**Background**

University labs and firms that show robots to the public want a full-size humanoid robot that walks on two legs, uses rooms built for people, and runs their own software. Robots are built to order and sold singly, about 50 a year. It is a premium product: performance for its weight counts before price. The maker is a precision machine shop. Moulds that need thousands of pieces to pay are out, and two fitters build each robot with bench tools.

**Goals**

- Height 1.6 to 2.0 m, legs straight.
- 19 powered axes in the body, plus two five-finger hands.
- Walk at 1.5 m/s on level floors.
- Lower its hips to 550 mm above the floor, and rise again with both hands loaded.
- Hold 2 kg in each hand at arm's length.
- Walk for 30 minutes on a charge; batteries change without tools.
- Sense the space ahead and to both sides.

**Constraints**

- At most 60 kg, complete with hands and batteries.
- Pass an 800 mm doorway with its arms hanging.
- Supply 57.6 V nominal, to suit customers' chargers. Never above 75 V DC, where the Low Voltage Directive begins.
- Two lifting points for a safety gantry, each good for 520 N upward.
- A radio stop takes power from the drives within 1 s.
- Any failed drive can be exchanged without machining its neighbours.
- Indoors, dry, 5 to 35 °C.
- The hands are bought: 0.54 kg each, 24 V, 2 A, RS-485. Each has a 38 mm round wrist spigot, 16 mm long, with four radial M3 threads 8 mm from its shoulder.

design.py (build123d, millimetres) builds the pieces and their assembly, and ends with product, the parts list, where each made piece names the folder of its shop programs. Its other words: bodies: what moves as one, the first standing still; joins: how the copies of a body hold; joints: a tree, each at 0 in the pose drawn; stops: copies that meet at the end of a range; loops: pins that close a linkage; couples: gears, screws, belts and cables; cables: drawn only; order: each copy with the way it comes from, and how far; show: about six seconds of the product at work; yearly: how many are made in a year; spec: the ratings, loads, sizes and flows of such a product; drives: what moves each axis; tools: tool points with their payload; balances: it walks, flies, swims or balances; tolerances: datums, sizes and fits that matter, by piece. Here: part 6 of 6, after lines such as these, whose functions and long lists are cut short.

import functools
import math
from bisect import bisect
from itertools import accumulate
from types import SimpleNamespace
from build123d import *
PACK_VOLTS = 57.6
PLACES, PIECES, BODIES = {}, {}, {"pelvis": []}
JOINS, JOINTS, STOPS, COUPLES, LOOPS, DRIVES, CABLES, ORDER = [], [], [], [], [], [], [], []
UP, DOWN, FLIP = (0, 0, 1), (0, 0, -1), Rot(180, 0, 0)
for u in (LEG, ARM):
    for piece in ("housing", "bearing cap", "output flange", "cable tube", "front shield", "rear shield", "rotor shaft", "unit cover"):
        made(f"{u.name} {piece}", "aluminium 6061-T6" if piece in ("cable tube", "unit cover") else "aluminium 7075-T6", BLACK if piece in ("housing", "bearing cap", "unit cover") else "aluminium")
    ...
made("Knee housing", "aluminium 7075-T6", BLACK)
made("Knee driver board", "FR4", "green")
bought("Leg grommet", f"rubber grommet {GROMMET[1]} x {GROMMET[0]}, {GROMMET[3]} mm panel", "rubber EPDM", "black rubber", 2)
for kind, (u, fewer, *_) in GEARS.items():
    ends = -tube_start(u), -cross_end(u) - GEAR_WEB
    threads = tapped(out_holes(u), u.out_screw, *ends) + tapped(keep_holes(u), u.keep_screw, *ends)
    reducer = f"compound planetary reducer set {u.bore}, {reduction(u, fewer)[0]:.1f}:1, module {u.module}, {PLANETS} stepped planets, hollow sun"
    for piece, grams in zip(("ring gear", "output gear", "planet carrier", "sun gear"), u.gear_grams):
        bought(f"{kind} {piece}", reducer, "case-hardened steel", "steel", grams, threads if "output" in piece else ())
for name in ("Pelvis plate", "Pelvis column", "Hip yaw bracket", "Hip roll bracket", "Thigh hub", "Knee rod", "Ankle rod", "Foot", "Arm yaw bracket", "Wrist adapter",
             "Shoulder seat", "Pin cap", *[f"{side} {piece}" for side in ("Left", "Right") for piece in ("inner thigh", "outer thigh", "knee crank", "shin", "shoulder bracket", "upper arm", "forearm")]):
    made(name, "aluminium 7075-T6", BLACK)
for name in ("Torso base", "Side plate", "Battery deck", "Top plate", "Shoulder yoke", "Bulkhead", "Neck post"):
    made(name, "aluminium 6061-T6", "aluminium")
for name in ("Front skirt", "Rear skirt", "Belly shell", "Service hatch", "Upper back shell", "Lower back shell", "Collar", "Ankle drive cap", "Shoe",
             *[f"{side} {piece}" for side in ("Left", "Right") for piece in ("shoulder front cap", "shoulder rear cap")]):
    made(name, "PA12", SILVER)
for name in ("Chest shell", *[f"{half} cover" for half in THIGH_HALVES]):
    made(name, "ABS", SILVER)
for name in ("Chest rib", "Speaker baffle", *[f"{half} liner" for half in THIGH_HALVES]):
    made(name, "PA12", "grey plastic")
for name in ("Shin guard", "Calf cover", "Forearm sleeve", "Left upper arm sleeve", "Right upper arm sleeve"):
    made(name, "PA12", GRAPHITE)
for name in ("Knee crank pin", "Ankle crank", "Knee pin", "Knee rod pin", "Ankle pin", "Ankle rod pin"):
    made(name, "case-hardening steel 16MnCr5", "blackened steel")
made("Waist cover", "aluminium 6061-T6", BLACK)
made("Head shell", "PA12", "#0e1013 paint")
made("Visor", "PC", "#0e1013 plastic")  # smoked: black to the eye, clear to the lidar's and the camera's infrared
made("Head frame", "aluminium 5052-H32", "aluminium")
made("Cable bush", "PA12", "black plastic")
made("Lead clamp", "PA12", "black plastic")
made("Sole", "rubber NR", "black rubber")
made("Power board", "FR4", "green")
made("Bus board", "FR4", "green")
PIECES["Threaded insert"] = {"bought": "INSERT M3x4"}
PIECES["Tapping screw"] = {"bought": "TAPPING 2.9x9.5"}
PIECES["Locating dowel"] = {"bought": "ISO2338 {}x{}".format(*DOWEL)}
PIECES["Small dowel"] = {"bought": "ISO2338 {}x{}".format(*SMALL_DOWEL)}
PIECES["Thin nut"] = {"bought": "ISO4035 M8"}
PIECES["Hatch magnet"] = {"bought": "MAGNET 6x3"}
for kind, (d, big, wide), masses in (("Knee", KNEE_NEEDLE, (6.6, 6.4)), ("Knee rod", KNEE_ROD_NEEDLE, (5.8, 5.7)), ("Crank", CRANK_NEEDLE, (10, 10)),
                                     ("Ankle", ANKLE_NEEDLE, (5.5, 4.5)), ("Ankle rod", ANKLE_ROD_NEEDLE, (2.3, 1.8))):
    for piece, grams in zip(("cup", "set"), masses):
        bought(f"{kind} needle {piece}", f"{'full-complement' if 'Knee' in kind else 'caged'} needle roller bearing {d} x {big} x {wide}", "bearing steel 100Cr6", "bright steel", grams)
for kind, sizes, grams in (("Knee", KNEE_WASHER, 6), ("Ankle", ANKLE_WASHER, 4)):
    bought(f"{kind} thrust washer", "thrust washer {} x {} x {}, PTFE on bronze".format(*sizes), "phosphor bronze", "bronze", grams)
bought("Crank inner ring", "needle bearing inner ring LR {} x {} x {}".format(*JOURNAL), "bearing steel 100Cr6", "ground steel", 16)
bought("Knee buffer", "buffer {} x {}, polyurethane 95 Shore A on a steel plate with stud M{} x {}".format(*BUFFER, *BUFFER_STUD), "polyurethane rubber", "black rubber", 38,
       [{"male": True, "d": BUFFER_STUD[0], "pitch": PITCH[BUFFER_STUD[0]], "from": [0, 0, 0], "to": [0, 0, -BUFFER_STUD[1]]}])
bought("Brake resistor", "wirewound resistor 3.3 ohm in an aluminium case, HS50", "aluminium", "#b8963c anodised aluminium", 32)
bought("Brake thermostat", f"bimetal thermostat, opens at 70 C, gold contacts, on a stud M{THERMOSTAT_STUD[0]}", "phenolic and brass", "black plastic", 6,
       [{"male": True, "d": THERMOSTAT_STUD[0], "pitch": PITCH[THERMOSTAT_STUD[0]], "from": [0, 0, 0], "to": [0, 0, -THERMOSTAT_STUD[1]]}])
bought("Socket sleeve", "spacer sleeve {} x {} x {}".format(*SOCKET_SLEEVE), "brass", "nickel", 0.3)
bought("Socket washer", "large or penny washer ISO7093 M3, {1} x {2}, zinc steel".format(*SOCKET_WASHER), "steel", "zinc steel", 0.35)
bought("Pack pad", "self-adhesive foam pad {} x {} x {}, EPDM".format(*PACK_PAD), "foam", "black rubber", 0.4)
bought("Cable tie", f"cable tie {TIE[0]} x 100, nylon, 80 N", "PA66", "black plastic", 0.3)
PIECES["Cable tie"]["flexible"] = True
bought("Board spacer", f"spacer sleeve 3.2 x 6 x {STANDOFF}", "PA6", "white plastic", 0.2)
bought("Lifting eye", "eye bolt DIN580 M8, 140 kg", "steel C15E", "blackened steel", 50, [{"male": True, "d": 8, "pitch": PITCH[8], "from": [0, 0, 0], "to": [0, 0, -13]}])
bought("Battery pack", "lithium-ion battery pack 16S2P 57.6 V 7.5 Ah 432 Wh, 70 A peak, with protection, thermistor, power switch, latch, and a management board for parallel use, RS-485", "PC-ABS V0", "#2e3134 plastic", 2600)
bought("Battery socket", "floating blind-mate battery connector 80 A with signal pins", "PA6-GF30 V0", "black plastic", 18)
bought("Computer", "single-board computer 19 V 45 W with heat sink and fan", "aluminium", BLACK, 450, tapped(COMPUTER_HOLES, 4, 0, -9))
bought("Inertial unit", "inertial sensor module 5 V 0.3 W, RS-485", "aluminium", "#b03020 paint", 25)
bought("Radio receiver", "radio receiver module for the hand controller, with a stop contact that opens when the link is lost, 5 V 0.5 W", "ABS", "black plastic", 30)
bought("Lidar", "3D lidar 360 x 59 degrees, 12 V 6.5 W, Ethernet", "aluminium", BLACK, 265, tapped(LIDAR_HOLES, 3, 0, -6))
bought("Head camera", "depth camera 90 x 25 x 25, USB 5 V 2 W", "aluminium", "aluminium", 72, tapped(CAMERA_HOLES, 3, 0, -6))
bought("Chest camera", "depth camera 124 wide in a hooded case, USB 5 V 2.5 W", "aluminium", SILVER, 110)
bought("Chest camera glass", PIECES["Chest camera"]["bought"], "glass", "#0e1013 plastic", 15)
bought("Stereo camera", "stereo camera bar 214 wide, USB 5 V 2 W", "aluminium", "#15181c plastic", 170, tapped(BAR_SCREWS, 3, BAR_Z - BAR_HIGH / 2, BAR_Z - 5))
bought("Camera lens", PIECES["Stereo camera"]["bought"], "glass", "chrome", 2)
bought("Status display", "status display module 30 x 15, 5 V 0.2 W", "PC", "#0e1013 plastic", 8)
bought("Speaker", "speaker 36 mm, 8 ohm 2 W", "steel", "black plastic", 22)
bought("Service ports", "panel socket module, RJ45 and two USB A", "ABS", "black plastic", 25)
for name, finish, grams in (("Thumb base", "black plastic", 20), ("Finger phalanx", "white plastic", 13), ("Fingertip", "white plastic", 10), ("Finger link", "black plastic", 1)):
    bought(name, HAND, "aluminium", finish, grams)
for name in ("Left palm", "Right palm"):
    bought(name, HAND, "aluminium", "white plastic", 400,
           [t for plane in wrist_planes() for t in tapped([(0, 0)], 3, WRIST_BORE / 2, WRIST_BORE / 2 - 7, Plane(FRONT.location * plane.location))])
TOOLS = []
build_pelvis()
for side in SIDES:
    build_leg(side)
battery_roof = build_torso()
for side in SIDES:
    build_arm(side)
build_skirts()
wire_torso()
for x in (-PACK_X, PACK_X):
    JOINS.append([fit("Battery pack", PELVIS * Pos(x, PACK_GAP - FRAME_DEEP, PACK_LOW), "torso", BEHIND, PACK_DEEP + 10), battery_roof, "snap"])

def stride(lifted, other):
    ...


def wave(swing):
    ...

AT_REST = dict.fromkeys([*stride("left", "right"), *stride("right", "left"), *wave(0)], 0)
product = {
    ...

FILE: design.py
    "pieces": PIECES,
    "bodies": BODIES,
    "joins": JOINS,
    # The frame is bolted up square; then each dowel's hole is reamed through both of its pieces
    "tolerances": {"together": [["Pelvis plate", "Pelvis column"], ["Shoulder yoke", "Shoulder seat"], ["Top plate", "Neck post"], ["Neck post", "Head frame"],
                                *[["Side plate", piece] for piece in ("Torso base", "Battery deck", "Shoulder yoke", "Top plate")]]},
    "joints": JOINTS,
    "stops": STOPS,
    "loops": LOOPS,
    "couples": COUPLES,
    "drives": DRIVES,
    "tools": TOOLS,
    "balances": True,
    # Rails. Two packs (57.6 V, 67.2 V full, 70 A peak each) reach the power board through keyed blind-mate sockets, two 6 mm2 cores and a 40 A fuse each.
    #   Each pack's management board has its own charge and discharge switches, joins a live rail only within 0.5 V of it, and reports cells and heat by a 2.5 mm lead.
    #   Drive rail, 57.6 V, 20 A running and 100 A peak: charged through a resistor, then closed by the main transistors. The stop button is on the hand controller.
    #   The receiver's stop contact and the two thermostats are one loop. When it opens, a flip-flop latches the stop and the drives damp the robot down; 0.5 s later a comparator
    #   turns the main transistors off within 0.2 ms, whatever the controller does. They close again only on a new start command, and with the rail charged. If the rail stays live, the packs switch off.
    #   From 71 V down to 69.7 V (a comparator on a 0.1 % reference) a chopper burns what full packs can't take of the braking, in two resistors on the side plates: 3 kW in pulses, 20 W mean.
    #   From 74 V the drivers burn the rest in their windings. A chopper that sticks blows its own fuse; a side plate at 70 C opens the stop loop.
    #   Fuses: trunk 50 A (6 mm2), each leg 30 A and waist 20 A (4 mm2), each ankle and arm 10 A, each resistor 5 A slow (1 mm2), converters 7 A; the drivers keep their supply's mean current under these.
    #   24 V 4 A (hands), 19 V 5 A (computers), 12 V 1 A (lidar: 0.55 A), 5 V 1 A (inertial unit, receiver, 3.3 V bus controller: 0.3 A), a second 5 V 1 A (amplifier): converters on the power board.
    # Motors: each has its driver board in its unit, three phase leads, a magnetic encoder on the rotor and an optical one on the output. There are no brakes.
    #   Leg drivers, 130 A peak in the phases: the trunk runs through the waist to the bus board, then a thick lead (30 A, 60 A in bursts) from unit to unit down each leg; the waist has its own.
    #   Arm drivers (shoulders, elbows, ankles), 19 A peak in the phases: a thin lead from unit to unit.
    #   Hands, 24 V 2 A and RS-485: a fine lead each from the power board through the shoulder's three cable tubes, then the hand's own 5 mm lead from a socket in the upper arm.
    # Computers, with their fans: a 4 mm lead each (19 V, with USB in front and sound behind), and Ethernet between them. They feed and read cameras, display and service ports;
    #   the stereo camera has a shielded 3 mm USB lead through the waist. Lidar: Ethernet from the rear computer, and a 3 mm lead (12 V) from the power board.
    #   Inertial unit, receiver, thermostats and speakers: a lead each to the power board.
    # A unit's outgoing lead is part of it; its plugs pass every link's pilot bore and go into the next unit's window. The trunk's lugs pass the waist's tube one by one.
    # A fine lead's bare ends follow a draw cord through each unit as it is mounted; its socket is crimped on last.
    # Arms, hands and computers have three different plugs. Plugs, and all ties but those of the hands' leads, are left undrawn
    "cables": CABLES,
    "order": ORDER,
    "show": [{"move": {**AT_REST, **move}, "seconds": seconds} for move, seconds in
             ((stride("left", "right"), 0.8), ({}, 0.6), (stride("right", "left"), 0.8), ({}, 0.6), (wave(-25), 1.4), (wave(25), 0.6), ({}, 1.4))],
    "spec": {"grams": 47000 + 2 * 540, "volts": PACK_VOLTS,
             "loads": [{"on": f"Lifting eye-{k}", "newtons": 520, "way": list(UP)} for k in (1, 2)]},  # the gantry catches a fall with twice the weight
}
